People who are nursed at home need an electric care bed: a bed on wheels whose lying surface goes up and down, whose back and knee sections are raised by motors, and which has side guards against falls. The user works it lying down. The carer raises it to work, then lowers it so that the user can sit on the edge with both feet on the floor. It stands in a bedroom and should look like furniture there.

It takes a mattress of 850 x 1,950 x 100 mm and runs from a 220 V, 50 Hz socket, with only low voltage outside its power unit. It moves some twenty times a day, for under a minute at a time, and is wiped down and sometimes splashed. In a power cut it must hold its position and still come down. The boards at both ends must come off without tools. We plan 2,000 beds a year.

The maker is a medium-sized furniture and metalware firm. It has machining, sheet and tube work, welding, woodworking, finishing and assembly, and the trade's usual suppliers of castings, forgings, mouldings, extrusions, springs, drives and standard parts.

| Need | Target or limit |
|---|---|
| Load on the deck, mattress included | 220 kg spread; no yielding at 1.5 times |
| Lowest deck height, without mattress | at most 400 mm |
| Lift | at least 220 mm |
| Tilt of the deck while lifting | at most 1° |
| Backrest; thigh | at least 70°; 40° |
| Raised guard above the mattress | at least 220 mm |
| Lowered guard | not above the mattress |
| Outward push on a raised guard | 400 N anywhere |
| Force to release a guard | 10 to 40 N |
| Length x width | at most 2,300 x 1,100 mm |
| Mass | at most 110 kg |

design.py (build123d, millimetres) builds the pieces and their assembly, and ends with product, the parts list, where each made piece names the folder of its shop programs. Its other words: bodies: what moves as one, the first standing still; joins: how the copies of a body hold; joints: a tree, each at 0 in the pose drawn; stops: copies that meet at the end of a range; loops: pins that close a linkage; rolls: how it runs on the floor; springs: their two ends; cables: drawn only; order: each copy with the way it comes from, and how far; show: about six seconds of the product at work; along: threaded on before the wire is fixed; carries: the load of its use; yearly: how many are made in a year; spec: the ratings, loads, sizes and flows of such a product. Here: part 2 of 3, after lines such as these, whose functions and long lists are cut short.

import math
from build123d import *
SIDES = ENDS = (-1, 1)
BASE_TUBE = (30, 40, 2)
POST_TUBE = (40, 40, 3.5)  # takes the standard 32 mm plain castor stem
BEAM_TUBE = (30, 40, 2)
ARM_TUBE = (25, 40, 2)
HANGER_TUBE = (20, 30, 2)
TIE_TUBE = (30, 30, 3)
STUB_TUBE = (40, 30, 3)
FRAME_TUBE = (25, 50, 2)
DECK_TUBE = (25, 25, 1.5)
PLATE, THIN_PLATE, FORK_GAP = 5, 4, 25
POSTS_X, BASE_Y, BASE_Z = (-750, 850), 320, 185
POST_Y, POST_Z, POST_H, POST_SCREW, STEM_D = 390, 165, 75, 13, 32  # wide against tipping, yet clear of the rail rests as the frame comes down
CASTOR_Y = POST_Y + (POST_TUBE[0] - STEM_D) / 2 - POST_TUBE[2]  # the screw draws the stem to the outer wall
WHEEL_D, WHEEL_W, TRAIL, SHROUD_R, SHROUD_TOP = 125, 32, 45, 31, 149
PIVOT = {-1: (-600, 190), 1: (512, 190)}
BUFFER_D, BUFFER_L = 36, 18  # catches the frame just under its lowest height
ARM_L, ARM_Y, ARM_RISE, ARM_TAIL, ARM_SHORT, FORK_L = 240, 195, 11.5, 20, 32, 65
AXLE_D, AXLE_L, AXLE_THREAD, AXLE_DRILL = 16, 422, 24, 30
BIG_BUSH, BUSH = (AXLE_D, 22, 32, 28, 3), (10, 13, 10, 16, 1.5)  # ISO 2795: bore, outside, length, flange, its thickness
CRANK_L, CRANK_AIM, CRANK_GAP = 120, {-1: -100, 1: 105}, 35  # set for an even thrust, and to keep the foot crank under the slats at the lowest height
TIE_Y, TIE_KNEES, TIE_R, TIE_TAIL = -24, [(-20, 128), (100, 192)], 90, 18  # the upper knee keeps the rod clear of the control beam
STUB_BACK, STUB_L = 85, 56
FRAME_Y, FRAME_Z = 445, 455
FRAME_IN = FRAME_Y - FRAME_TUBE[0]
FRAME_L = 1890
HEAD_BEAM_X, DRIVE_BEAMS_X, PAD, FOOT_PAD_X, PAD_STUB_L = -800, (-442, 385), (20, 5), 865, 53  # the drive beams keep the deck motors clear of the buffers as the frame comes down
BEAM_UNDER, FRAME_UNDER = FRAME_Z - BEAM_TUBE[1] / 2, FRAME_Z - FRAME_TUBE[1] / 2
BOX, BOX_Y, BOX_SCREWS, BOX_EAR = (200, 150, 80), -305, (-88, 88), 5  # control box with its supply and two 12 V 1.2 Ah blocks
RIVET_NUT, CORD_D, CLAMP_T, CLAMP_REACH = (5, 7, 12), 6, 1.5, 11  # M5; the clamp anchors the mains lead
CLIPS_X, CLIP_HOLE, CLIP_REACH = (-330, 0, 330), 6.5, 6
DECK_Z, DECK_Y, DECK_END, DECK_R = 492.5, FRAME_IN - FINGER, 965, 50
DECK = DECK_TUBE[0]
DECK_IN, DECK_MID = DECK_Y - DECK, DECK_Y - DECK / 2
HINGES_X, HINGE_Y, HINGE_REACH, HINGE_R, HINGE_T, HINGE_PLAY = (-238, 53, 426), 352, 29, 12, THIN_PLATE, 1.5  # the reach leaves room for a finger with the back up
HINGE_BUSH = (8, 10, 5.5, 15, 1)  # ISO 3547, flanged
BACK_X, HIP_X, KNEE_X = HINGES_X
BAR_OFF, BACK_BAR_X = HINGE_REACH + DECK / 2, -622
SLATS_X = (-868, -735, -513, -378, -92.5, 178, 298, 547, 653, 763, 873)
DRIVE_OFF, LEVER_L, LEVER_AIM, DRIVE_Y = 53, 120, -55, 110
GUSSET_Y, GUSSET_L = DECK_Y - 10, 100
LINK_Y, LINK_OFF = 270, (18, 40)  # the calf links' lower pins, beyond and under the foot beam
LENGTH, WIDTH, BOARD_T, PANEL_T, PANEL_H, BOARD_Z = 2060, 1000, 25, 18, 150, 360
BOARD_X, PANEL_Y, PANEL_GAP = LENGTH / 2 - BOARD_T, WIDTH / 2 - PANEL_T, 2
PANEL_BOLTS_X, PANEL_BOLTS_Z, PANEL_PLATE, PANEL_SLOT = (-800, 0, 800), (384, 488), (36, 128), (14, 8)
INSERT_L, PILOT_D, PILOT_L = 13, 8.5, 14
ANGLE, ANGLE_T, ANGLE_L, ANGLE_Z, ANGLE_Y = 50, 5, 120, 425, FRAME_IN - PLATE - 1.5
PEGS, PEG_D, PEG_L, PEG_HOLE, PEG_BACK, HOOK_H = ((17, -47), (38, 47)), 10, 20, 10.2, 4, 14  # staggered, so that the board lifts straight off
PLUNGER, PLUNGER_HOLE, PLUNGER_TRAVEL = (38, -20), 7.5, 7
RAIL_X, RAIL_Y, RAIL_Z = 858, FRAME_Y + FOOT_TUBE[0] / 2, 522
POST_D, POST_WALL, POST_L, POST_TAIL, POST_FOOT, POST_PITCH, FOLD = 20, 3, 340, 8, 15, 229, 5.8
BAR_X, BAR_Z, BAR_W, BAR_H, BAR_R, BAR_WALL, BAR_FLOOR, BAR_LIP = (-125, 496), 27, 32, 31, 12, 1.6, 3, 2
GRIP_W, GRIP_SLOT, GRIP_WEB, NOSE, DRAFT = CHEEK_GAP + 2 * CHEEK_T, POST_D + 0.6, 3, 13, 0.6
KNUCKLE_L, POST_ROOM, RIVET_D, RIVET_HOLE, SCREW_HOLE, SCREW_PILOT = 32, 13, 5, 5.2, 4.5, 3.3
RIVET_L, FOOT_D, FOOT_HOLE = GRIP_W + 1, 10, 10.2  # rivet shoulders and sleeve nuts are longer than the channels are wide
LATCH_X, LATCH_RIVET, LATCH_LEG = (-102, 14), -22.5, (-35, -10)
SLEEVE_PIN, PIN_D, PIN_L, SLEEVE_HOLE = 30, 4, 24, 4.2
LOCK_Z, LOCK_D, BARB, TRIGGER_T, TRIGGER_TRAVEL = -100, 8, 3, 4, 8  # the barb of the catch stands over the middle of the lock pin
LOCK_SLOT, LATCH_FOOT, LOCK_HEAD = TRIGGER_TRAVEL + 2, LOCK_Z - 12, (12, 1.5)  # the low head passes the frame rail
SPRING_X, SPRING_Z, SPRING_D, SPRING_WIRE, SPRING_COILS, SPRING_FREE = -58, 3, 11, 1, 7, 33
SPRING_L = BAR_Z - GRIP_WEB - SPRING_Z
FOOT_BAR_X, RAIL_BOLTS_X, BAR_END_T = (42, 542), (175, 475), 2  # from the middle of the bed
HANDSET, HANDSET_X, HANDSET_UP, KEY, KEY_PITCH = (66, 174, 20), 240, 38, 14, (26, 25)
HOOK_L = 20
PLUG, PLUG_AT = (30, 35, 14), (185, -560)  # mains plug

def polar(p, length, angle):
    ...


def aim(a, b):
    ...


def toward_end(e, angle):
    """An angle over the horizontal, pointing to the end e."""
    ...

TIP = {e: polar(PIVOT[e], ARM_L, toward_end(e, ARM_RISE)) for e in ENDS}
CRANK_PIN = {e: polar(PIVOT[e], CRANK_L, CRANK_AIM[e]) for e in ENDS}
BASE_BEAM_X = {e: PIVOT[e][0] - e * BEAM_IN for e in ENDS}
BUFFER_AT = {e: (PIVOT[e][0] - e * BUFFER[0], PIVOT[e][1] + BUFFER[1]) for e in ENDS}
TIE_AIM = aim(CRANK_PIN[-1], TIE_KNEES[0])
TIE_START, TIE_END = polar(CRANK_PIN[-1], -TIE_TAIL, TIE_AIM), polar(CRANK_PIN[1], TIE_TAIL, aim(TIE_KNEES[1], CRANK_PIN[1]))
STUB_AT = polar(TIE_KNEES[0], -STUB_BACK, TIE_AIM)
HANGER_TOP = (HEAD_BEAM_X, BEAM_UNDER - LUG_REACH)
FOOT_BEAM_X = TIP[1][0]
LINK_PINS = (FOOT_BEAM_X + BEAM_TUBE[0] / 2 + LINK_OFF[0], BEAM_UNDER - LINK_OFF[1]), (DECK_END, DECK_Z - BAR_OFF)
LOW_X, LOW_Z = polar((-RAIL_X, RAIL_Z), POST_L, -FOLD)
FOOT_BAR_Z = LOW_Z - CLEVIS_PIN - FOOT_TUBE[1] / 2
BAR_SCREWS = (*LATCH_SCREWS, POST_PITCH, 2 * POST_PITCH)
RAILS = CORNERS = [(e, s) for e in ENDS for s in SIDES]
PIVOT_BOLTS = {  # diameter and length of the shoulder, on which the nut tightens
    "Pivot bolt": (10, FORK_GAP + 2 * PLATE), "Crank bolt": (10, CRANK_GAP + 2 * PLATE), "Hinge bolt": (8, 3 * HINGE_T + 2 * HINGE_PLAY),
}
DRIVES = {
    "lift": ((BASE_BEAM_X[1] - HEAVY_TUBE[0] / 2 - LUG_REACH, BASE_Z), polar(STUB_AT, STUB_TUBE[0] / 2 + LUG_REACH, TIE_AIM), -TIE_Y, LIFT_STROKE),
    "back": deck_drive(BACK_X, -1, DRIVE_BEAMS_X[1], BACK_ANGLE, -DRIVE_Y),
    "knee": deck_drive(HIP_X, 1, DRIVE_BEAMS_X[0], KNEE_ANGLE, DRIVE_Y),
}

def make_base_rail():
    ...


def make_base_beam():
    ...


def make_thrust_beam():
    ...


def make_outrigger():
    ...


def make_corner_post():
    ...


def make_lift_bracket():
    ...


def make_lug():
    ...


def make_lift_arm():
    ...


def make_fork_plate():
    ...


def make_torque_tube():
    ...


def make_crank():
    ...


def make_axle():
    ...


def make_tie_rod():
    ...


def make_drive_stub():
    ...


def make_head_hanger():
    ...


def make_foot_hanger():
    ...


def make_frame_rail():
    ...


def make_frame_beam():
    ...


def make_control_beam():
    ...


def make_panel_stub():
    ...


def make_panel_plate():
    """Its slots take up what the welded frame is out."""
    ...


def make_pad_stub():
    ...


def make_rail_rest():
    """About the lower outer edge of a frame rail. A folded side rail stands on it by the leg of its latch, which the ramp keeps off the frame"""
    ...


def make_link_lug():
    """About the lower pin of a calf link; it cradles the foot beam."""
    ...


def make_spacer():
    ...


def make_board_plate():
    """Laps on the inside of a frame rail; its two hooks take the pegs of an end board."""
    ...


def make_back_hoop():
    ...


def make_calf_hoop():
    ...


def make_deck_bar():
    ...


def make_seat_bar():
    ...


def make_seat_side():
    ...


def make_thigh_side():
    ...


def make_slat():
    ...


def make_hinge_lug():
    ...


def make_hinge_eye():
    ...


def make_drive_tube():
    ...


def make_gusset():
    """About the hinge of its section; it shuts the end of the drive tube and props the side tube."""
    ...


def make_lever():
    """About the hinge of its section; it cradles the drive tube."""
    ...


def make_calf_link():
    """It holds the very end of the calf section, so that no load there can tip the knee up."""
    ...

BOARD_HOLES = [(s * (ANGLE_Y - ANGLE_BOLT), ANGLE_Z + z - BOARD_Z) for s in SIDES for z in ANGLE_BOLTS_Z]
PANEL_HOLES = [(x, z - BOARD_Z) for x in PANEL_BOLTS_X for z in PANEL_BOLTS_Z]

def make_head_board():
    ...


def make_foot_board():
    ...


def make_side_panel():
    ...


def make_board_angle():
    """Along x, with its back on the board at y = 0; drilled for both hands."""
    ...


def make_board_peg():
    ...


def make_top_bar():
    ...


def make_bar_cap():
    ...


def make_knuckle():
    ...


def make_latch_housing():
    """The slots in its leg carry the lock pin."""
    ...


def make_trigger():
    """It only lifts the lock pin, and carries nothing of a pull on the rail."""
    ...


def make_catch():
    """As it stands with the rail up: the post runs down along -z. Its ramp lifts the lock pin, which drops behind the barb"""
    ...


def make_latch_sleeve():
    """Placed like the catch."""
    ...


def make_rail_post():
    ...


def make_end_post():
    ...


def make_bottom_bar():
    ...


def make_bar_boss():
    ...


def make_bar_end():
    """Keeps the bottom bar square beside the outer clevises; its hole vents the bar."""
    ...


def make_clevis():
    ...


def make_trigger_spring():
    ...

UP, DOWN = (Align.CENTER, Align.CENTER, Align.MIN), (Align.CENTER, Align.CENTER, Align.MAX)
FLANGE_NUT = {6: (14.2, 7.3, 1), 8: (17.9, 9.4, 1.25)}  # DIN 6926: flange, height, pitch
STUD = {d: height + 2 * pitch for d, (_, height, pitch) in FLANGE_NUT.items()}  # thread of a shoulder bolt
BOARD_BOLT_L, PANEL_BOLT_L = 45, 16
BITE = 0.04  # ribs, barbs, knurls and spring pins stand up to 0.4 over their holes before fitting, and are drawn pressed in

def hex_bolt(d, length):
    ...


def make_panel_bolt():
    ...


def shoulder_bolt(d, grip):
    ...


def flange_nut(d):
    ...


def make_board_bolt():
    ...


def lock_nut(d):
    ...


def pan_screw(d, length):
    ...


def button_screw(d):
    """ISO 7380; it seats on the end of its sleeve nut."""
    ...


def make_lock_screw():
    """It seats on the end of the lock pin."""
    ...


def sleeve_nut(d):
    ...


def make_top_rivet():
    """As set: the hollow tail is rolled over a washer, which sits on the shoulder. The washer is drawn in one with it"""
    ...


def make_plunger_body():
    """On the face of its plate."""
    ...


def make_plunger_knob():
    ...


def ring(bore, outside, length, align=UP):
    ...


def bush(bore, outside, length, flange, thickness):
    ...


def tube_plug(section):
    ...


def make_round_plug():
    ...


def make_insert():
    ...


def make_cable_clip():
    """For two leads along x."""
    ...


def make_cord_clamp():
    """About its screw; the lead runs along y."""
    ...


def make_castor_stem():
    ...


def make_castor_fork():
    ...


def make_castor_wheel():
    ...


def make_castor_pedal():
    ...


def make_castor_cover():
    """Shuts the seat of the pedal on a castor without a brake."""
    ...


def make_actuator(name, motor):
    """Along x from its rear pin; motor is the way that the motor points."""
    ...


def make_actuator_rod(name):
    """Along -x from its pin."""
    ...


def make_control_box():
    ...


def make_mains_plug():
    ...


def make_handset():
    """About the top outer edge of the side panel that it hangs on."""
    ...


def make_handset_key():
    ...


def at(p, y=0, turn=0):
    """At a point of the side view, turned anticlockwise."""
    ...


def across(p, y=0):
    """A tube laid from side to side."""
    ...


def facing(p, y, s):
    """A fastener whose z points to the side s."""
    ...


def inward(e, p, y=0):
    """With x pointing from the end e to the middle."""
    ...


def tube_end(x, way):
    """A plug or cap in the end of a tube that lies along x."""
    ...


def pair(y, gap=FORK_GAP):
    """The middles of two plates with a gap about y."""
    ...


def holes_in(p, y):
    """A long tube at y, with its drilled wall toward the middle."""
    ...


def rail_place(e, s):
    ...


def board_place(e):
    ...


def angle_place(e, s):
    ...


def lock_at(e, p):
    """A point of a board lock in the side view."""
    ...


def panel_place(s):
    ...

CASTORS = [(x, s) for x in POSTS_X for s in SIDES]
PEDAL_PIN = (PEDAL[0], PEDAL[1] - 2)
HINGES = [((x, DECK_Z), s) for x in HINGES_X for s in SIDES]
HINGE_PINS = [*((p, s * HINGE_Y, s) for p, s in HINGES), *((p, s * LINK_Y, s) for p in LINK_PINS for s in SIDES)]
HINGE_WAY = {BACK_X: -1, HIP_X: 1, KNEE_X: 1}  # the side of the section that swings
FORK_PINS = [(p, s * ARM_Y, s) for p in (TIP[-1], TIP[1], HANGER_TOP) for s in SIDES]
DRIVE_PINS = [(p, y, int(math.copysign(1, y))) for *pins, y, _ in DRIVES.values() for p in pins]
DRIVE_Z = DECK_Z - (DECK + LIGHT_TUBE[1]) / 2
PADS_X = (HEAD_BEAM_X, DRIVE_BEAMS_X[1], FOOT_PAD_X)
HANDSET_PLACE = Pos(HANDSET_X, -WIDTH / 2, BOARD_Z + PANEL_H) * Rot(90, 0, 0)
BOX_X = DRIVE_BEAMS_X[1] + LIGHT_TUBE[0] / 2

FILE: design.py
BASE_X = sum(POSTS_X) / 2
BOX_SEATS = [Pos(BOX_X, BOX_Y + y, FRAME_Z) * Rot(0, 90, 0) for y in BOX_SCREWS]
CLAMP_SEAT = Pos(DRIVE_BEAMS_X[1], BOX_Y, BEAM_UNDER) * Rot(0, 180, 0)

CLIP_SEATS = [facing((BASE_X, BASE_Z), BASE_TUBE[0] / 2 - BASE_Y, 1), *(facing((x, FRAME_Z), -FRAME_IN, 1) for x in CLIPS_X)]

if __name__ == "__main__":
    lug, hinge_lug, fork_plate, crank, lever, slat = make_lug(), make_hinge_lug(), make_fork_plate(), make_crank(), make_lever(), make_slat()
    deck_bar, knuckle, rail_post, clevis, cap = make_deck_bar(), make_knuckle(), make_rail_post(), make_clevis(), make_bar_cap()
    housing, trigger, sleeve, top_bar, fork = make_latch_housing(), make_trigger(), make_latch_sleeve(), make_top_bar(), make_castor_fork()
    nut8, nut10, flanged6, flanged8, small_bush, deck_plug = lock_nut(8), lock_nut(10), flange_nut(6), flange_nut(8), bush(*BUSH), tube_plug(DECK_TUBE)
    top_rivet, foot_pin, foot_screw, hinge_bush = make_top_rivet(), sleeve_nut(FOOT_D), button_screw(FOOT_D - 2), bush(*HINGE_BUSH)
    bolts = {name: shoulder_bolt(*size) for name, size in PIVOT_BOLTS.items()}
    rails = [rail_place(e, s) for e, s in RAILS]
    posts = [[rail * Pos(k * POST_PITCH) * Rot(0, FOLD, 0) for k in range(3)] for rail in rails]
    feet = [post * Pos(POST_L) * Rot(0, -FOLD, 0) for three in posts for post in three]
    drives = {name: (at(rear, y, aim(rear, pin)), at(pin, y, aim(rear, pin))) for name, (rear, pin, y, _) in DRIVES.items()}
    board_holes = [board_place(e) * Pos(*p) for e in ENDS for p in BOARD_HOLES]
    panel_holes = [panel_place(s) * Pos(*p) for s in SIDES for p in PANEL_HOLES]
    arms = [at(PIVOT[e], s * ARM_Y, toward_end(e, ARM_RISE)) for e in ENDS for s in SIDES]
    stub = at(STUB_AT, TIE_Y + TIE_TUBE[0] / 2, TIE_AIM) * Rot(0, 0, 90)
    bottom_bars = [inward(-e, (0, FOOT_BAR_Z), s * RAIL_Y) for e, s in RAILS]
    heads = [facing((0, 0), -e * s * RIVET_L / 2, -e * s) for e, s in RAILS]  # of rivets and sleeve nuts, on the outside
    tails = [head * Pos(Z=-RIVET_L) * Rot(180, 0, 0) for head in heads]
    pad_stubs = [Pos(FOOT_PAD_X, s * FRAME_IN, FRAME_Z) * Rot(0, 0, -90 * s) for s in SIDES]
    outriggers = [Pos(x, s * (BASE_Y - BASE_TUBE[0] / 2), BASE_Z) * Rot(0, 0, 90 * s) for x, s in CASTORS]
    plungers = [facing(lock_at(e, PLUNGER), s * FRAME_IN, s) for e, s in CORNERS]
    hinge_out, forked = 1.5 * HINGE_T + HINGE_PLAY, [k * (HINGE_T + HINGE_PLAY) for k in SIDES]
    assembly = Compound(children=[
        *[holes_in((BASE_X, BASE_Z), s * BASE_Y) * make_base_rail() for s in SIDES],  # Base rail
        across((BASE_BEAM_X[-1], BASE_Z)) * make_base_beam(),  # Base beam-1
        across((BASE_BEAM_X[1], BASE_Z)) * make_thrust_beam(),  # Thrust beam-1
        *[place * make_outrigger() for place in outriggers],  # Outrigger
        *[Pos(x, s * POST_Y, POST_Z) * Rot(0, 0, 90 + 90 * s) * Rot(0, -90, 0) * make_corner_post() for x, s in CASTORS],  # Corner post
        *[inward(e, PIVOT[e], s * (AXLE_L + PLATE) / 2) * make_lift_bracket() for e in ENDS for s in SIDES],  # Lift bracket
        *[Pos(x, s * POST_Y, POST_Z + POST_H) * tube_plug(POST_TUBE) for x, s in CASTORS],  # Post plug
        *[Pos(x, s * CASTOR_Y) * make_castor_stem() for x, s in CASTORS],  # Castor stem
        *[Pos(x, s * CASTOR_Y) * fork for x, s in CASTORS],  # Castor fork
        *[facing((x - TRAIL, WHEEL_D / 2), s * CASTOR_Y, s) * make_castor_wheel() for x, s in CASTORS],  # Castor wheel
        *[Pos(x, s * CASTOR_Y) * at(PEDAL_PIN) * make_castor_pedal() for x, s in CASTORS[:2]],  # Castor pedal
        *[Pos(x, s * CASTOR_Y) * at(PEDAL_PIN) * make_castor_cover() for x, s in CASTORS[2:]],  # Castor cover
        *[facing((x, POST_Z + POST_SCREW), s * (POST_Y + POST_TUBE[0] / 2), s) * hex_bolt(8, 20) for x, s in CASTORS],  # Castor screw
        *[facing(BUFFER_AT[e], s * AXLE_L / 2, -s) * ring(10, BUFFER_D, BUFFER_L) for e in ENDS for s in SIDES],  # Buffer
        *[facing(BUFFER_AT[e], s * (AXLE_L / 2 + PLATE), s) * hex_bolt(10, 35) for e in ENDS for s in SIDES],  # Buffer bolt
        *[facing(BUFFER_AT[e], s * (AXLE_L / 2 - BUFFER_L), -s) * nut10 for e in ENDS for s in SIDES],  # Buffer nut
        *[arm * make_lift_arm() for arm in arms],  # Lift arm
        *[arm * tube_end(-ARM_TAIL, -1) * tube_plug(ARM_TUBE) for arm in arms],  # Arm plug
        *[at(TIP[e], y, toward_end(e, ARM_RISE)) * fork_plate for e in ENDS for s in SIDES for y in pair(s * ARM_Y)],  # Fork plate
        *[across(PIVOT[e]) * make_torque_tube() for e in ENDS],  # Torque tube
        *[at(PIVOT[e], y, CRANK_AIM[e]) * crank for e in ENDS for y in pair(TIE_Y, CRANK_GAP)],  # Crank
        *[facing(PIVOT[e], s * (ARM_Y + ARM_TUBE[0] / 2), s) * bush(*BIG_BUSH) for e in ENDS for s in SIDES],  # Axle bush
        *[facing(PIVOT[e], 0, 1) * make_axle() for e in ENDS],  # Axle
        *[facing(PIVOT[e], s * (AXLE_L / 2 + PLATE), s) * hex_bolt(10, 25) for e in ENDS for s in SIDES],  # Axle bolt
        at(TIE_START, TIE_Y) * make_tie_rod(),  # Tie rod-1
        stub * make_drive_stub(),  # Drive stub-1
        stub * tube_end(STUB_L, 1) * tube_plug(STUB_TUBE),  # Stub plug-1
        *[facing(CRANK_PIN[e], TIE_Y - CRANK_GAP / 2 - PLATE, -1) * bolts["Crank bolt"] for e in ENDS],  # Crank bolt
        *[facing(CRANK_PIN[e], TIE_Y + CRANK_GAP / 2 + PLATE, 1) * flanged8 for e in ENDS],  # Crank nut
        *[at(TIP[-1], s * ARM_Y, aim(TIP[-1], HANGER_TOP)) * make_head_hanger() for s in SIDES],  # Head hanger
        *[at(TIP[1], s * ARM_Y, 90) * make_foot_hanger() for s in SIDES],  # Foot hanger
        *[facing(p, y + s * HANGER_TUBE[0] / 2, s) * small_bush for p, y, _ in FORK_PINS for s in SIDES],  # Bush
        *[facing(CRANK_PIN[e], TIE_Y + s * TIE_TUBE[0] / 2, s) * small_bush for e in ENDS for s in SIDES],  # Bush
        *[facing(p, y + s * (FORK_GAP / 2 + PLATE), s) * bolts["Pivot bolt"] for p, y, s in FORK_PINS + DRIVE_PINS],  # Pivot bolt
        *[facing(p, y - s * (FORK_GAP / 2 + PLATE), -s) * flanged8 for p, y, s in FORK_PINS + DRIVE_PINS],  # Pivot nut
        *[at(p, y, turn) * lug for p, turn in zip(DRIVES["lift"], (180, TIE_AIM)) for y in pair(-TIE_Y)],  # Lug
        *[at(HANGER_TOP, y, -90) * lug for s in SIDES for y in pair(s * ARM_Y)],  # Lug
        *[at(DRIVES[name][0], y, -90) * lug for name in ("back", "knee") for y in pair(DRIVES[name][2])],  # Lug
        drives["lift"][0] * make_actuator("lift", (0, 0, 1)),  # Lift actuator-1
        drives["lift"][1] * make_actuator_rod("lift"),  # Lift rod-1
        drives["back"][0] * make_actuator("back", (0, -1, 0)),  # Back actuator-1
        drives["back"][1] * make_actuator_rod("back"),  # Back rod-1
        drives["knee"][0] * make_actuator("knee", (0, 1, 0)),  # Knee actuator-1
        drives["knee"][1] * make_actuator_rod("knee"),  # Knee rod-1
        *[holes_in((0, FRAME_Z), s * (FRAME_Y + FRAME_IN) / 2) * make_frame_rail() for s in SIDES],  # Frame rail
        *[across((x, FRAME_Z)) * make_frame_beam() for x in (HEAD_BEAM_X, FOOT_BEAM_X, DRIVE_BEAMS_X[0])],  # Frame beam
        across((DRIVE_BEAMS_X[1], FRAME_Z)) * make_control_beam(),  # Control beam-1
        *[Pos(x, 0, FRAME_Z) * Rot(0, 0, 90 * s) * make_panel_stub() for s in SIDES for x in PANEL_BOLTS_X],  # Panel stub
        *[at((x, sum(PANEL_BOLTS_Z) / 2), s * (PANEL_Y - THIN_PLATE / 2)) * make_panel_plate() for s in SIDES for x in PANEL_BOLTS_X],  # Panel plate
        *[across((e * x, FOOT_BAR_Z), s * (FRAME_Y + FRAME_IN) / 2) * make_spacer() for e, s in RAILS for x in RAIL_BOLTS_X],  # Spacer
        *[at((0, FRAME_Z), s * (FRAME_Y + FRAME_IN) / 2) * tube_end(e * FRAME_L / 2, e) * tube_plug(FRAME_TUBE) for e, s in CORNERS],  # Rail plug

        *[inward(e, lock_at(e, (0, 0)), s * (FRAME_IN - PLATE / 2)) * make_board_plate() for e, s in CORNERS],  # Board plate
        *[place * make_plunger_body() for place in plungers],  # Plunger body
        *[place * make_plunger_knob() for place in plungers],  # Plunger knob
        *[place * make_pad_stub() for place in pad_stubs],  # Pad stub
        *[Pos(e * (RAIL_X - LATCH_RIVET), s * FRAME_Y, FRAME_UNDER) * Rot(0, 0, 90 * s) * make_rail_rest() for e, s in RAILS],  # Rail rest
        *[place * tube_end(PAD_STUB_L, 1) * tube_plug(BEAM_TUBE) for place in pad_stubs],  # Beam plug
        *[place * tube_end(0, -1) * tube_plug(BEAM_TUBE) for place in outriggers],  # Beam plug
        *[at((x, DECK_Z - DECK / 2 - PAD[1]), s * DECK_MID) * Rot(180, 0, 0) * ring(0, *PAD, DOWN) for x in PADS_X for s in SIDES],  # Pad
        Pos(BOX_X, BOX_Y, FRAME_Z) * make_control_box(),  # Control box-1
        *[seat * ring(RIVET_NUT[0], RIVET_NUT[1] + 2 * BITE, RIVET_NUT[2], DOWN) for seat in (*BOX_SEATS, CLAMP_SEAT)],  # Rivet nut
        *[seat * Pos(Z=BOX_EAR) * pan_screw(5, 16) for seat in BOX_SEATS],  # Box screw
        CLAMP_SEAT * make_cord_clamp(),  # Cord clamp-1
        CLAMP_SEAT * Pos(Z=2 * CLAMP_T) * pan_screw(5, 16),  # Clamp screw-1
        *[seat * make_cable_clip() for seat in CLIP_SEATS],  # Cable clip
        inward(1, (BACK_X - HINGE_REACH, DECK_Z)) * make_back_hoop(),  # Back hoop-1

        at((KNEE_X + HINGE_REACH, DECK_Z)) * make_calf_hoop(),  # Calf hoop-1
        *[across((x, DECK_Z)) * make_seat_bar() for x in (BACK_X + BAR_OFF, HIP_X - BAR_OFF)],  # Seat bar
        *[at((BACK_X + HINGE_REACH + DECK, DECK_Z), s * DECK_MID) * make_seat_side() for s in SIDES],  # Seat side
        *[at((HIP_X + HINGE_REACH, DECK_Z), s * DECK_MID) * make_thigh_side() for s in SIDES],  # Thigh side
        *[across((x, DECK_Z)) * deck_bar for x in (BACK_BAR_X, BACK_X - BAR_OFF, HIP_X + BAR_OFF, KNEE_X - BAR_OFF, KNEE_X + BAR_OFF)],  # Deck bar
        *[across((x, DECK_Z + DECK / 2)) * slat for x in SLATS_X],  # Slat
        *[across((x + e * DRIVE_OFF, DRIVE_Z)) * make_drive_tube() for e, x in zip(ENDS, HINGES_X)],  # Drive tube
        *[inward(e, (x, DECK_Z), s * (GUSSET_Y + THIN_PLATE / 2)) * make_gusset() for e, x in zip(ENDS, HINGES_X) for s in SIDES],  # Gusset
        *[inward(e, (x, DECK_Z), y) * lever for e, x in zip(ENDS, HINGES_X) for y in pair(e * DRIVE_Y)],  # Lever
        *[inward(HINGE_WAY[p[0]], p, s * HINGE_Y) * make_hinge_eye() for p, s in HINGES],  # Hinge eye
        *[inward(-HINGE_WAY[p[0]], p, s * HINGE_Y + y) * hinge_lug for p, s in HINGES for y in forked],  # Hinge lug
        *[at(LINK_PINS[1], s * LINK_Y + y, -90) * hinge_lug for s in SIDES for y in forked],  # Hinge lug
        *[at(LINK_PINS[0], s * LINK_Y + y) * make_link_lug() for s in SIDES for y in forked],  # Link lug
        *[at(LINK_PINS[0], s * LINK_Y, aim(*LINK_PINS)) * make_calf_link() for s in SIDES],  # Calf link
        *[facing(p, y + s * HINGE_T / 2, s) * hinge_bush for p, y, s in HINGE_PINS],  # Hinge bush
        *[facing(p, y + s * hinge_out, s) * bolts["Hinge bolt"] for p, y, s in HINGE_PINS],  # Hinge bolt
        *[facing(p, y - s * hinge_out, -s) * flanged6 for p, y, s in HINGE_PINS],  # Hinge nut
        *[at((x + e * HINGE_REACH, DECK_Z), s * DECK_MID, 90 * e) * deck_plug for x, e in ((BACK_X, -1), (HIP_X, 1), (KNEE_X, -1), (KNEE_X, 1)) for s in SIDES],  # Deck plug
        *[facing((x, DECK_Z), s * FRAME_Y, s) * deck_plug for x in (BACK_X + BAR_OFF, HIP_X - BAR_OFF) for s in SIDES],  # Deck plug
        *[bar * make_bottom_bar() for bar in bottom_bars],  # Bottom bar
        *[bar * facing((x, 0), 0, 1) * make_bar_boss() for bar in bottom_bars for x in RAIL_BOLTS_X],  # Bar boss
        *[bar * across((x + k * BAR_END_T / 2, 0)) * make_bar_end() for bar in bottom_bars for k, x in zip(ENDS, FOOT_BAR_X)],  # Bar end
        *[foot * clevis for foot in feet],  # Clevis
        *[foot * heads[k // 3] * foot_pin for k, foot in enumerate(feet)],  # Foot pin
        *[foot * tails[k // 3] * foot_screw for k, foot in enumerate(feet)],  # Foot screw
        *[facing((e * x, FOOT_BAR_Z), s * FRAME_IN, -s) * hex_bolt(8, 45) for e, s in RAILS for x in RAIL_BOLTS_X],  # Rail bolt
        *[three[0] * make_end_post() for three in posts],  # End post
        *[post * rail_post for three in posts for post in three[1:]],  # Rail post
        *[post * tube_end(POST_L + POST_FOOT, 1) * make_round_plug() for three in posts for post in three],  # Round plug
        *[three[0] * Rot(0, -90, 0) * make_catch() for three in posts],  # Catch
        *[three[0] * Rot(0, -90, 0) * sleeve for three in posts],  # Latch sleeve
        *[three[0] * Pos(SLEEVE_PIN, 0, -PIN_L / 2) * ring(PIN_D / 2, PIN_D + 2 * BITE, PIN_L) for three in posts],  # Sleeve pin
        *[rail * Pos(Z=BAR_Z) * top_bar for rail in rails],  # Top bar
        *[rail * Pos(Z=BAR_Z) * tube_end(x, k) * cap for rail in rails for k, x in zip(ENDS, BAR_X)],  # Bar cap
        *[rail * Pos(k * POST_PITCH) * knuckle for rail in rails for k in (1, 2)],  # Knuckle
        *[rail * housing for rail in rails],  # Latch housing
        *[rail * trigger for rail in rails],  # Trigger
        *[rail * Pos(SPRING_X, 0, SPRING_Z) * make_trigger_spring() for rail in rails],  # Trigger spring
        *[rail * Pos(x, 0, BAR_Z - GRIP_WEB) * Rot(180, 0, 0) * pan_screw(4.2, 16) for rail in rails for x in BAR_SCREWS],  # Bar screw
        *[rail * Pos(x) * head * top_rivet for rail, head in zip(rails, heads) for x in (LATCH_RIVET, 0, POST_PITCH, 2 * POST_PITCH)],  # Top rivet
        *[rail * Pos(LATCH_RIVET, 0, LOCK_Z) * head * sleeve_nut(LOCK_D) for rail, head in zip(rails, heads)],  # Lock pin
        *[rail * Pos(LATCH_RIVET, 0, LOCK_Z) * tail * make_lock_screw() for rail, tail in zip(rails, tails)],  # Lock screw
        board_place(-1) * make_head_board(),  # Head board-1
        board_place(1) * make_foot_board(),  # Foot board-1
        *[panel_place(s) * make_side_panel() for s in SIDES],  # Side panel
        *[place * make_insert() for place in panel_holes],  # Insert
        *[place * Pos(Z=-BOARD_T) * Rot(180, 0, 0) * make_board_bolt() for place in board_holes],  # Board bolt
        *[place * Pos(Z=ANGLE_T) * nut8 for place in board_holes],  # Board nut
        *[angle_place(e, s) * make_board_angle() for e, s in CORNERS],  # Board angle
        *[facing(lock_at(e, peg), s * (ANGLE_Y - ANGLE_T - PEG_BACK), s) * make_board_peg() for e, s in CORNERS for peg in PEGS],  # Board peg
        *[place * Pos(Z=THIN_PLATE) * make_panel_bolt() for place in panel_holes],  # Panel bolt
        HANDSET_PLACE * make_handset(),  # Handset-1
        *[HANDSET_PLACE * Pos(s * KEY_PITCH[0] / 2, HANDSET_UP - 27 - k * KEY_PITCH[1], HANDSET[2]) * make_handset_key() for k in range(4) for s in SIDES],  # Handset key
        Pos(*PLUG_AT, PLUG[2] / 2) * Rot(0, 0, -90) * make_mains_plug(),  # Mains plug-1
    ])


# ---- Product

def c(name, *numbers):
    return [f"{name}-{n}" for n in numbers]


def run(name, first, last):
    return c(name, *range(first, last + 1))


def xyz(p, y=0):
    return [p[0], y, p[1]]


def made(material, finish, *names):
    return {name: {"folder": name.lower().replace(" ", "_"), "material": material, "finish": finish} for name in names}


def bought(what, *names, **more):
    return {name: {"bought": what, **more} for name in names}


def thread(d, pitch, start, end, male=False):
    return {"male": male, "d": d, "pitch": pitch, "from": start, "to": end}


def joined(how, firsts, seconds):
    return [[a, b, how] for a in firsts for b in seconds]


def paired(how, firsts, seconds):
    """Shares the firsts out evenly among the seconds."""
    return [[a, seconds[k * len(seconds) // len(firsts)], how] for k, a in enumerate(firsts)]


def hinge(name, on, moves, place, axis=(0, 1, 0), **more):
    return {"name": name, "type": "hinge", "on": on, "moves": moves, "at": place, "axis": list(axis), **more}


def loop(a, b, place):
    return {"between": [a, b], "at": place, "axis": [0, 1, 0]}


def put(copies, way=(0, 0, 1), travel=60):
    return {"put": copies, "from": list(way), "travel": travel}


def route(copies, *moves):
    return {"put": copies, "path": list(moves)}


def sideways(near, far, travel=80):
    """From outside the bed, on both sides; a negative travel comes from the middle."""
    k = 1 if travel > 0 else -1
    return [put(near, (0, -k, 0), abs(travel)), put(far, (0, k, 0), abs(travel))]


def both(copies, travel=80):
    """Copies that alternate between the near and the far side."""
    return sideways(copies[::2], copies[1::2], travel)


def pinned(n, s):
    return [put(c("Pivot bolt", n), (0, s, 0), 55), put(c("Pivot nut", n), (0, -s, 0), 18)]


def group(name, *steps):
    return {"group": name, "steps": list(steps)}


SILVER, WHITE, ZINC, BELOW = "#b4b7bb paint", "white plastic", "zinc steel", (0, 0, -1)
STEEL, BOLT_STEEL = "structural steel S355", "bolt steel 23MnB4"
HANDSET_UNIT = "handset for three motors, 8 keys, with hook and coiled cord"
PLUNGER_UNIT = "mini indexing plunger M10 x 1, pin 6, stroke 7, sprung, with rest position and locking patch"
CASTOR = "shrouded swivel castor 125 mm, 200 kg, 32 mm plain stem, with or without brake pedal"
pieces = {
    **made(STEEL, SILVER, "Base rail", "Base beam", "Thrust beam", "Outrigger", "Corner post", "Lift bracket", "Lug", "Lift arm", "Fork plate", "Torque tube", "Crank", "Tie rod", "Drive stub",
           "Head hanger", "Foot hanger", "Frame rail", "Frame beam", "Control beam", "Panel stub", "Panel plate", "Board plate", "Board angle", "Board peg", "Spacer", "Pad stub", "Rail rest", "Link lug",
           "Back hoop", "Calf hoop", "Seat bar", "Seat side", "Thigh side", "Deck bar", "Drive tube", "Gusset", "Lever", "Hinge lug", "Hinge eye", "Calf link", "Bottom bar", "Bar boss", "Bar end", "Clevis"),
    **made(STEEL, SILVER, "Slat"),
    **made("high-strength steel S500MC", "chrome", "End post", "Rail post"),
    **made(STEEL, "chrome", "Catch"),
    **made(STEEL, "white paint", "Latch housing"),
    **made("steel C45", ZINC, "Axle"),
    **made("aluminium 6063-T6", "beech", "Top bar"),  # a wood grain baked into its powder coat
    **made("PA6-GF30", WHITE, "Knuckle"),
    **made("PA6-GF30", "#d8281e plastic", "Trigger"),
    **made("ABS", WHITE, "Bar cap", "Latch sleeve"),
    **made("spring steel", "blackened steel", "Trigger spring"),
    **made("plywood", "beech", "Head board", "Foot board", "Side panel"),
    **bought(CASTOR, "Castor stem", finish=WHITE, material="mild steel S235", grams=250, threads=[thread(8, 1.25, *([0, s * STEM_D / 2, POST_Z + POST_SCREW] for s in SIDES))]),
    **bought(CASTOR, "Castor fork", finish=WHITE, material="PA6-GF30", grams=350),
    **bought(CASTOR, "Castor cover", finish=WHITE, material="PA6-GF30", grams=10),
    **bought(CASTOR, "Castor wheel", finish="#30353c plastic", material="PA6", grams=300),
    **bought(CASTOR, "Castor pedal", finish="grey plastic", material="PA6-GF30", grams=25),
    **bought(HANDSET_UNIT, "Handset", finish=WHITE, material="ABS", grams=180),
    **bought(HANDSET_UNIT, "Handset key", finish="#7f9db5 plastic", material="silicone", grams=1),
    **bought(PLUNGER_UNIT, "Plunger body", finish=ZINC, material="free-cutting steel 11SMnPb30", grams=15, threads=[thread(10, 1, [0, 0, 0], [0, 0, -PLATE], True)]),
    **bought(PLUNGER_UNIT, "Plunger knob", finish="black plastic", material="stainless steel 303", grams=12),  # its nylon knob is drawn in one with the pin
    # Class II: only 24 V leaves the control box, so the frame needs no earth.
    **bought("control box for three actuators with power supply 220 V AC to 24 V DC 150 W, double insulated, fused, with thermal cut-out, plug lock, limit on the sum of back and thigh angles, and fused lead-acid battery, IPX4",
             "Control box", finish="grey plastic", material="ABS V0", grams=3000),
    **bought("moulded mains plug 220 V 2.5 A, two pins, on the lead of the control box", "Mains plug", finish="grey plastic", material="PVC", grams=20),
    **bought("nylon P-clip for a 6 mm lead, M5 hole", "Cord clamp", finish=WHITE, material="PA6"),
    **bought("push-in cable clip with ribbed stem for a 6.5 mm hole", "Cable clip", finish=WHITE, material="PA6"),
    **bought("ribbed tube plug 40 x 40 x 3.5", "Post plug", finish="black plastic", material="LDPE", grams=8),
    **bought("ribbed tube plug 25 x 25 x 1.5", "Deck plug", finish="black plastic", material="LDPE", grams=3),
    **bought("ribbed tube plug 40 x 25 x 2", "Arm plug", finish="black plastic", material="LDPE", grams=5),
    **bought("ribbed tube plug 40 x 30 x 3", "Stub plug", finish="black plastic", material="LDPE", grams=6),
    **bought("ribbed tube plug 40 x 30 x 2", "Beam plug", finish="black plastic", material="LDPE", grams=6),
    **bought("ribbed tube plug 50 x 25 x 2", "Rail plug", finish="black plastic", material="LDPE", grams=6),
    **bought("ribbed tube plug 20 x 3", "Round plug", finish="black plastic", material="LDPE", grams=1),
    **bought("flanged bronze bush 16 x 22 x 32", "Axle bush", finish="bronze", material="sintered bronze"),
    **bought("flanged bronze bush 10 x 13 x 10", "Bush", finish="bronze", material="sintered bronze"),
    **bought("flanged wrapped bush 8 x 10 x 5.5, PTFE-lined bronze on a steel back, for 140 MPa", "Hinge bush", finish="bronze", material="sintered bronze"),
    **bought("rubber buffer 36 x 18 with steel sleeve, bore 10", "Buffer", finish="black rubber", material="rubber"),  # its nut clamps the sleeve, which is drawn in one with the rubber
    **bought("barbed knock-in insert nut for wood M6 x 13", "Insert", finish=ZINC, material="zinc", threads=[thread(6, 1, [0, 0, 0], [0, 0, -INSERT_L])]),
    **bought("knurled thin-head rivet nut M5", "Rivet nut", finish=ZINC, material="cold-heading steel C10C", threads=[thread(5, 0.8, [0, 0, -5], [0, 0, -RIVET_NUT[2]])]),  # drawn without the bulge that setting raises
    **bought("spring pin ISO 8752 4 x 24", "Sleeve pin", finish="blackened steel", material="spring steel"),  # drawn without its slit
    **bought("flat-head connector bolt M8 x 45, head 20", "Board bolt", finish=ZINC, material=BOLT_STEEL, threads=[thread(8, 1.25, [0, 0, -15], [0, 0, -BOARD_BOLT_L], True)]),
    **bought("flange bolt DIN 6921 M6 x 16 with locking patch", "Panel bolt", finish=ZINC, material=BOLT_STEEL, threads=[thread(6, 1, [0, 0, 0], [0, 0, -PANEL_BOLT_L], True)]),
    **bought("FOOT 20x5", "Pad"),
    **bought("ISO4017 M10x25 with locking patch", "Axle bolt"),
    **bought("ISO4017 M8x20 with locking patch", "Castor screw"),
    **bought("ISO7045 M5x16 with locking patch", "Box screw", "Clamp screw"),
    **bought("ISO4017 M10x35", "Buffer bolt"),
    **bought("ISO4017 M8x45 with locking patch", "Rail bolt"),
    **bought(f"ISO7380 M{FOOT_D - 2}x{FOOT_D + 2} with locking patch", "Foot screw"),
    **bought(f"wafer-head socket screw M{LOCK_D - 2} x {LOCK_D + 2}, head {LOCK_HEAD[0]} x {LOCK_HEAD[1]}, with locking patch", "Lock screw", finish=ZINC, material=BOLT_STEEL,
             threads=[thread(LOCK_D - 2, 1, [0, 0, 0], [0, 0, -LOCK_D - 2], True)]),
    **bought("ISO7040 M10", "Buffer nut"),
    **bought("ISO7040 M8", "Board nut"),
    **bought("TAPPING 4.2x16", "Bar screw"),
    **bought(f"semi-tubular shoulder rivet, shoulder {RIVET_D} x {RIVET_L}, with washer", "Top rivet", finish=ZINC, material="cold-heading steel C10C", set=True),
}
for name, d in ("Lock", LOCK_D), ("Foot", FOOT_D):
    inside = thread(d - 2, FLANGE_NUT[d - 2][2], [0, 0, -RIVET_L], [0, 0, d + 5 - RIVET_L])
    pieces |= bought(f"flat-head sleeve nut M{d - 2}, sleeve {d} x {RIVET_L}, class 8", f"{name} pin", finish=ZINC, material=BOLT_STEEL, threads=[inside])

for name, (d, grip) in PIVOT_BOLTS.items():
    stud = thread(d - 2, FLANGE_NUT[d - 2][2], [0, 0, -grip], [0, 0, -grip - STUD[d - 2]], True)
    pieces |= bought(f"hexagon-head shoulder bolt {d} x {grip:.0f}, thread M{d - 2}, class 10.9", name, finish=ZINC, material=BOLT_STEEL, threads=[stud])
for d, names in (6, ["Hinge nut"]), (8, ["Pivot nut", "Crank nut"]):
    _, height, pitch = FLANGE_NUT[d]
    pieces |= bought(f"flanged nylon-insert lock nut DIN 6926 M{d}", *names, finish=ZINC, material=BOLT_STEEL, threads=[thread(d, pitch, [0, 0, 0], [0, 0, height])])
LOAD, LIFTED, THRUST = 2500, 900, {"lift": 10000, "back": 6000, "knee": 4000}  # LIFTED: the bed's own weight on the lift arms
for name, (rear, pin, y, (low, high)) in DRIVES.items():
    unit = f"linear actuator 24 V, {THRUST[name]} N, stroke {high - low:.0f} mm, self-locking worm, limit switches, IPX4"
    unit += ", push only, with position sensor" * (name != "lift")  # the motor never pulls a section down
    pieces |= bought(unit, f"{name.title()} actuator", finish="#8d8f93 plastic", material="aluminium 6063-T6", grams=1500)
    pieces |= bought(unit, f"{name.title()} rod", finish="chrome", material="stainless steel 304", grams=400)

bodies = {
    "base": run("Base rail", 1, 2),
    "head arms": [*c("Lift arm", 1, 2), *run("Fork plate", 1, 4), *c("Arm plug", 1, 2), "Torque tube-1", *c("Crank", 1, 2), *c("Axle bush", 1, 2), "Crank bolt-1", "Crank nut-1", *c("Pivot bolt", 1, 2), *c("Pivot nut", 1, 2)],
    "foot arms": [*c("Lift arm", 3, 4), *run("Fork plate", 5, 8), *c("Arm plug", 3, 4), "Torque tube-2", *c("Crank", 3, 4), *c("Axle bush", 3, 4), "Crank bolt-2", "Crank nut-2", *c("Pivot bolt", 3, 4), *c("Pivot nut", 3, 4)],
    "tie rod": ["Tie rod-1", "Drive stub-1", "Stub plug-1", *c("Lug", 3, 4), *run("Bush", 13, 16), "Pivot bolt-8", "Pivot nut-8"],
    "frame": [*c("Frame rail", 1, 2), *run("Rail plug", 1, 4), *run("Frame beam", 1, 3), "Control beam-1", *run("Panel stub", 1, 6), *run("Panel plate", 1, 6), *run("Board plate", 1, 4), *run("Plunger body", 1, 4),
              *c("Foot hanger", 1, 2), *run("Bush", 5, 8), *run("Lug", 5, 12), *c("Pivot bolt", 5, 6, 9, 11), *c("Pivot nut", 5, 6, 9, 11), *c("Pad stub", 1, 2), *c("Beam plug", 1, 2), *run("Pad", 1, 6), *run("Rail rest", 1, 4),
              "Control box-1", *c("Box screw", 1, 2), *run("Rivet nut", 1, 3), "Cord clamp-1", "Clamp screw-1", *run("Cable clip", 2, 4), *c("Seat bar", 1, 2), *c("Seat side", 1, 2), "Slat-5", *run("Deck plug", 9, 12),
              *run("Hinge lug", 1, 8), *run("Link lug", 1, 4), *c("Hinge bolt", 1, 2, 3, 4, 7, 8), *c("Hinge nut", 1, 2, 3, 4, 7, 8),
              *run("Bottom bar", 1, 4), *run("Clevis", 1, 12), *run("Foot pin", 1, 12), *run("Foot screw", 1, 12), *run("Rail bolt", 1, 8), *run("Spacer", 1, 8), *run("Bar boss", 1, 8), *run("Bar end", 1, 8),
              *c("Side panel", 1, 2), *run("Insert", 1, 12), *run("Panel bolt", 1, 12)],
    "handset": ["Handset-1", *run("Handset key", 1, 8)],
    "backrest": ["Back hoop-1", *c("Deck bar", 1, 2), *run("Slat", 1, 4), "Drive tube-1", *c("Gusset", 1, 2), *c("Lever", 1, 2), *c("Hinge eye", 1, 2), *c("Hinge bush", 1, 2), *c("Deck plug", 1, 2),
                 "Pivot bolt-10", "Pivot nut-10"],
    "thigh": [*c("Thigh side", 1, 2), *c("Deck bar", 3, 4), *c("Slat", 6, 7), "Drive tube-2", *c("Gusset", 3, 4), *c("Lever", 3, 4), *c("Hinge eye", 3, 4), *c("Hinge bush", 3, 4), *run("Hinge lug", 9, 12),
              *c("Hinge bolt", 5, 6), *c("Hinge nut", 5, 6), *run("Deck plug", 3, 6), "Pivot bolt-12", "Pivot nut-12"],
    "calf": ["Calf hoop-1", "Deck bar-5", *run("Slat", 8, 11), *c("Hinge eye", 5, 6), *c("Hinge bush", 5, 6), *c("Deck plug", 7, 8), *run("Hinge lug", 13, 16), *c("Hinge bolt", 9, 10), *c("Hinge nut", 9, 10)],
}

# Welds are made in jigs before coating: TIG on the catches, MIG elsewhere; those round the spacers and bosses are dressed flush.
BASE_BEAMS = ["Base beam-1", "Thrust beam-1"]
joins = [
    *joined("weld", BASE_BEAMS, c("Base rail", 1, 2)),
    *paired("weld", c("Outrigger", 1, 3, 2, 4), c("Base rail", 1, 2)),
    *paired("weld", run("Corner post", 1, 4), run("Outrigger", 1, 4)),
    *paired("weld", run("Lift bracket", 1, 4), BASE_BEAMS),
    *paired("weld", run("Lug", 1, 12), ["Thrust beam-1", "Drive stub-1", "Frame beam-1", "Frame beam-1", "Control beam-1", "Frame beam-3"]),
    *paired("weld", run("Lift arm", 1, 4), c("Torque tube", 1, 2)),
    *paired("weld", run("Crank", 1, 4), c("Torque tube", 1, 2)),
    *paired("weld", run("Fork plate", 1, 8), run("Lift arm", 1, 4)),
    ["Drive stub-1", "Tie rod-1", "weld"],
    *joined("weld", [*run("Frame beam", 1, 3), "Control beam-1", *c("Seat bar", 1, 2)], c("Frame rail", 1, 2)),
    *joined("weld", c("Foot hanger", 1, 2), ["Frame beam-2"]),
    *paired("weld", run("Panel stub", 1, 6), c("Frame rail", 1, 2)),
    *paired("weld", run("Panel plate", 1, 6), run("Panel stub", 1, 6)),
    *paired("weld", c("Board plate", 1, 3, 2, 4), c("Frame rail", 1, 2)),
    *joined("weld", [*c("Seat bar", 1, 2), "Slat-5"], c("Seat side", 1, 2)),
    *joined("weld", [*c("Deck bar", 1, 2), *run("Slat", 1, 4), "Drive tube-1", *c("Gusset", 1, 2)], ["Back hoop-1"]),
    *joined("weld", [*c("Deck bar", 3, 4), *c("Slat", 6, 7), "Drive tube-2"], c("Thigh side", 1, 2)),
    *paired("weld", c("Gusset", 3, 4), c("Thigh side", 1, 2)),
    *paired("weld", run("Gusset", 1, 4), c("Drive tube", 1, 2)),
    *paired("weld", c("Deck bar", 2, 3), c("Drive tube", 1, 2)),
    *joined("weld", ["Deck bar-5", *run("Slat", 8, 11)], ["Calf hoop-1"]),
    *paired("weld", run("Lever", 1, 4), c("Drive tube", 1, 2)),
    *paired("weld", run("Hinge eye", 1, 6), c("Deck bar", 2, 3, 5)),
    *paired("weld", run("Hinge lug", 1, 16), [*c("Seat bar", 1, 2), "Deck bar-4", "Calf hoop-1"]),
    *joined("weld", run("Link lug", 1, 4), ["Frame beam-2"]),
    *paired("weld", c("Pad stub", 1, 2), c("Frame rail", 1, 2)),
    *paired("weld", run("Rail rest", 1, 4), c("Frame rail", 1, 2, 1, 2)),
    *paired("weld", run("Board peg", 1, 8), run("Board angle", 1, 4)),
    *paired("weld", run("Catch", 1, 4), run("End post", 1, 4)),
    *paired("weld", run("Spacer", 1, 8), c("Frame rail", 1, 2, 1, 2)),
    *paired("weld", run("Bar boss", 1, 8), run("Bottom bar", 1, 4)),
    *paired("weld", run("Clevis", 1, 12), run("Bottom bar", 1, 4)),
    *paired("weld", run("Bar end", 1, 8), run("Bottom bar", 1, 4)),
    *paired("press", run("Post plug", 1, 4), run("Corner post", 1, 4)),
    *paired("press", run("Deck plug", 1, 12), ["Back hoop-1", "Back hoop-1", *c("Thigh side", 1, 2, 1, 2), "Calf hoop-1", "Calf hoop-1", *c("Seat bar", 1, 1, 2, 2)]),
    *paired("press", run("Axle bush", 1, 4), run("Lift arm", 1, 4)),
    *paired("press", run("Bush", 1, 16), [*c("Head hanger", 1, 2), *c("Foot hanger", 1, 2), *c("Head hanger", 1, 2), "Tie rod-1", "Tie rod-1"]),
    *paired("press", run("Insert", 1, 12), c("Side panel", 1, 2)),
    *paired("press", run("Arm plug", 1, 4), run("Lift arm", 1, 4)),
    *paired("press", run("Cable clip", 1, 4), ["Base rail-1", *c("Frame rail", 1, 1, 1)]),
    *paired("press", run("Hinge bush", 1, 10), [*run("Hinge eye", 1, 6), *c("Calf link", 1, 2, 1, 2)]),
    *paired("press", run("Rail plug", 1, 4), c("Frame rail", 1, 2, 1, 2)),
    *paired("press", c("Beam plug", 1, 2), c("Pad stub", 1, 2)),
    *paired("press", run("Beam plug", 3, 6), run("Outrigger", 1, 4)),
    *paired("press", run("Sleeve pin", 1, 4), run("End post", 1, 4)),
    *joined("crimp", run("Rivet nut", 1, 3), ["Control beam-1"]),  # each is upset behind the wall
    ["Stub plug-1", "Drive stub-1", "press"],
    *paired("glue", run("Bar cap", 1, 8), run("Top bar", 1, 4)),
    *paired("glue", run("Pad", 1, 6), ["Frame beam-1", "Frame beam-1", "Control beam-1", "Control beam-1", *c("Pad stub", 1, 2)]),
]

joints = [
    hinge("foot arms", "base", "foot arms", xyz(PIVOT[1])),
    hinge("head arms", "base", "head arms", xyz(PIVOT[-1])),
    hinge("tie rod", "head arms", "tie rod", xyz(CRANK_PIN[-1], TIE_Y)),
    hinge("frame", "foot arms", "frame", xyz(TIP[1], -ARM_Y)),
    hinge("backrest", "frame", "backrest", [BACK_X, -HINGE_Y, DECK_Z]),
    hinge("thigh", "frame", "thigh", [HIP_X, -HINGE_Y, DECK_Z]),
    hinge("calf", "thigh", "calf", [KNEE_X, -HINGE_Y, DECK_Z]),
    {"name": "handset", "type": "slide", "on": "frame", "moves": "handset", "at": list(HANDSET_PLACE.position), "axis": [0, 0, 1], "range": [0, HOOK_L], "loose": True},
]
loops = [loop("tie rod", "foot arms", xyz(CRANK_PIN[1], TIE_Y))]
stops, springs = [{"joint": "handset", "at": 0, "between": ["Handset-1", "Side panel-1"]}], []

for n, s in enumerate(SIDES, 1):
    hanger, link = f"hanger {n}", f"calf link {n}"
    bodies |= {hanger: [f"Head hanger-{n}", *c("Bush", 2 * n - 1, 2 * n, 2 * n + 7, 2 * n + 8)], link: [f"Calf link-{n}", *c("Hinge bush", n + 6, n + 8)]}
    joints += [hinge(hanger, "frame", hanger, xyz(HANGER_TOP, s * ARM_Y)), hinge(link, "frame", link, xyz(LINK_PINS[0], s * LINK_Y))]
    loops += [loop(hanger, "head arms", xyz(TIP[-1], s * ARM_Y)), loop(link, "calf", xyz(LINK_PINS[1], s * LINK_Y))]

for (name, (rear, pin, y, stroke)), on, driven in zip(DRIVES.items(), ("base", "frame", "frame"), ("tie rod", "backrest", "thigh")):
    unit = [f"{name.title()} actuator-1", f"{name.title()} rod-1"]
    bodies |= {f"{name} actuator": unit[:1], f"{name} rod": unit[1:]}
    joints += [hinge(f"{name} actuator", on, f"{name} actuator", xyz(rear, y)),
               {"name": name, "type": "slide", "on": f"{name} actuator", "moves": f"{name} rod", "at": xyz(pin, y), "axis": xyz(polar((0, 0), 1, aim(rear, pin))), "range": list(stroke), "holds_by": unit}]
    loops.append(loop(f"{name} rod", driven, xyz(pin, y)))
    stops += [{"joint": name, "at": end, "between": unit} for end in stroke]  # it is the unit's limit switches that end the stroke

for n, (x, s) in enumerate(CASTORS, 1):
    bodies |= {f"castor {n}": c("Castor fork", n), f"wheel {n}": c("Castor wheel", n)}
    joints += [hinge(f"swivel {n}", "base", f"castor {n}", [x, s * CASTOR_Y, SHROUD_TOP], (0, 0, 1)),
               hinge(f"wheel {n}", f"castor {n}", f"wheel {n}", [x - TRAIL, s * CASTOR_Y, WHEEL_D / 2])]
    if x < 0:
        bodies[f"pedal {n}"] = c("Castor pedal", n)  # cam and brake shoe are inside the castor
        joints.append(hinge(f"brake {n}", f"castor {n}", f"pedal {n}", [x + PEDAL_PIN[0], s * CASTOR_Y, PEDAL_PIN[1]], (0, -1, 0), range=[0, 24], holds_by=[f"Castor pedal-{n}", f"Castor fork-{n}"]))
    else:
        bodies[f"castor {n}"] += c("Castor cover", n - 2)

board_steps = []
for n, (e, board) in enumerate(zip(ENDS, ("Head board", "Foot board")), 1):
    name, locks, board_bolts, board_nuts = board.lower(), (2 * n - 1, 2 * n), run("Board bolt", 4 * n - 3, 4 * n), run("Board nut", 4 * n - 3, 4 * n)
    bodies[name] = [f"{board}-1", *c("Board angle", *locks), *run("Board peg", 4 * n - 3, 4 * n), *board_bolts, *board_nuts]
    joints.append({"name": name, "type": "slide", "on": "frame", "moves": name, "at": xyz(lock_at(e, PEGS[1])), "axis": [0, 0, 1], "range": [0, ANGLE_L], "comes_out": True,
                   "after": {f"plunger {k}": PLUNGER_TRAVEL for k in locks}, "holds_by": [f"Plunger knob-{2 * n}", f"Board angle-{2 * n}"]})
    stops.append({"joint": name, "at": 0, "between": [f"Board peg-{4 * n}", f"Board plate-{2 * n}"]})
    for k, s in zip(locks, SIDES):
        unit = [f"Plunger body-{k}", f"Plunger knob-{k}"]
        bodies[f"plunger {k}"] = unit[1:]
        joints.append({"name": f"plunger {k}", "type": "slide", "on": "frame", "moves": f"plunger {k}", "at": xyz(lock_at(e, PLUNGER), s * FRAME_IN), "axis": [0, s, 0], "range": [0, PLUNGER_TRAVEL], "holds_by": unit})
        stops += [{"joint": f"plunger {k}", "at": end, "between": unit} for end in (0, PLUNGER_TRAVEL)]
        board_steps.append(group(f"angle {k}", put(c("Board angle", k)), put(c("Board peg", 2 * k - 1, 2 * k), (0, s, 0), 25)))
    board_steps += [group(name, put([f"{board}-1"]), *(put([f"@angle {k}"], (-e, 0, 0)) for k in locks), put(board_bolts, (e, 0, 0), 50), put(board_nuts, (-e, 0, 0), 25)),
                    put([f"@{name}"], travel=200), *(put([f"Plunger body-{k}", f"Plunger knob-{k}"], (0, s, 0), 20) for k, s in zip(locks, SIDES))]

RAISE = 90 - FOLD
rail_steps = []
for n, (e, s) in enumerate(RAILS, 1):
    y, knuckles, outward, over = s * RAIL_Y, c("Knuckle", 2 * n - 1, 2 * n), Vector(xyz(polar((0, 0), 1, toward_end(e, FOLD)))), Vector(xyz(polar((0, 0), 1, 90 + e * FOLD)))
    screws, rivets, clevises = run("Bar screw", 5 * n - 4, 5 * n), run("Top rivet", 4 * n - 3, 4 * n), run("Clevis", 3 * n - 2, 3 * n)
    bar, caps, housing, trigger, spring = f"Top bar-{n}", c("Bar cap", 2 * n - 1, 2 * n), f"Latch housing-{n}", f"Trigger-{n}", f"Trigger spring-{n}"
    sleeve, catch, lock_pin = f"Latch sleeve-{n}", f"Catch-{n}", f"Lock pin-{n}"
    posts = {f"end post {n}": f"End post-{n}", f"post {n}a": f"Rail post-{2 * n - 1}", f"post {n}b": f"Rail post-{2 * n}"}
    for k, (name, post) in enumerate(posts.items(), 3 * n - 2):
        bodies[name] = [post, f"Round plug-{k}"]
        joins.append([f"Round plug-{k}", post, "press"])
        steps = [put([post])]
        if post.startswith("End"):
            bodies[name] += [catch, sleeve, f"Sleeve pin-{n}"]
            steps += [put([catch], -over, 20), put([sleeve], outward, 100), put(c("Sleeve pin", n), over, 30)]
        rail_steps.append(group(name, *steps, put(c("Round plug", k), -outward, 12)))
    bodies |= {f"bar {n}": [bar, *caps, *knuckles, housing, spring, *screws, *rivets], f"trigger {n}": [trigger, lock_pin, f"Lock screw-{n}"]}
    joints += [hinge(f"rail {n}", "frame", f"end post {n}", [-e * LOW_X, y, LOW_Z], (0, -e, 0), range=[0, RAISE], after={f"trigger {n}": TRIGGER_TRAVEL}, holds_by=[lock_pin, catch]),
               hinge(f"bar {n}", f"end post {n}", f"bar {n}", [e * RAIL_X, y, RAIL_Z]),
               {"name": f"trigger {n}", "type": "slide", "on": f"bar {n}", "moves": f"trigger {n}", "at": [e * (RAIL_X - LATCH_RIVET), y, RAIL_Z], "axis": [0, 0, 1], "range": [0, TRIGGER_TRAVEL]}]
    for k, post in (1, f"post {n}a"), (2, f"post {n}b"):
        joints.append(hinge(post, "frame", post, [-e * (LOW_X + k * POST_PITCH), y, LOW_Z]))
        loops.append(loop(post, f"bar {n}", [e * (RAIL_X - k * POST_PITCH), y, RAIL_Z]))
    stops += [{"joint": f"rail {n}", "at": 0, "between": [knuckles[0], f"End post-{n}"]}, {"joint": f"rail {n}", "at": 0, "between": [housing, f"Rail rest-{n}"]},
              {"joint": f"rail {n}", "at": RAISE, "between": [catch, lock_pin]},
              *({"joint": f"trigger {n}", "at": end, "between": [trigger, rivets[0]]} for end in (0, TRIGGER_TRAVEL))]
    springs.append({"copy": spring, "from": [f"trigger {n}", [e * (RAIL_X - SPRING_X), y, RAIL_Z + SPRING_Z]], "to": [f"bar {n}", [e * (RAIL_X - SPRING_X), y, RAIL_Z + SPRING_Z + SPRING_L]]})
    rail_steps += [
        group(f"bottom bar {n}", put(c("Bottom bar", n)), put(c("Bar boss", 2 * n - 1, 2 * n), (0, s, 0), 40), put(clevises),
              put(c("Bar end", 2 * n - 1), (-e, 0, 0), 15), put(c("Bar end", 2 * n), (e, 0, 0), 15)),
        group(f"rail {n}", put([bar]), put([housing, *knuckles], BELOW), put(screws, BELOW, 150), put([spring], BELOW, 150), put([trigger], BELOW, 150),
              *(put([f"@{name}"], BELOW, 150) for name in reversed(posts)), put([*rivets, lock_pin], (0, s, 0), 35), put(c("Lock screw", n), (0, -s, 0), 15),
              put([f"@bottom bar {n}"], BELOW), put(run("Foot pin", 3 * n - 2, 3 * n), (0, s, 0), 35), put(run("Foot screw", 3 * n - 2, 3 * n), (0, -s, 0), 15),
              put(caps[:1], (e, 0, 0), 20), put(caps[1:], (-e, 0, 0), 20)),
        put([f"@rail {n}"], (0, s, 0)), put(c("Rail bolt", 2 * n - 1, 2 * n), (0, -s, 0), 50),
    ]

HEADWARD, FOOTWARD = (-1, 0, 0), (1, 0, 0)
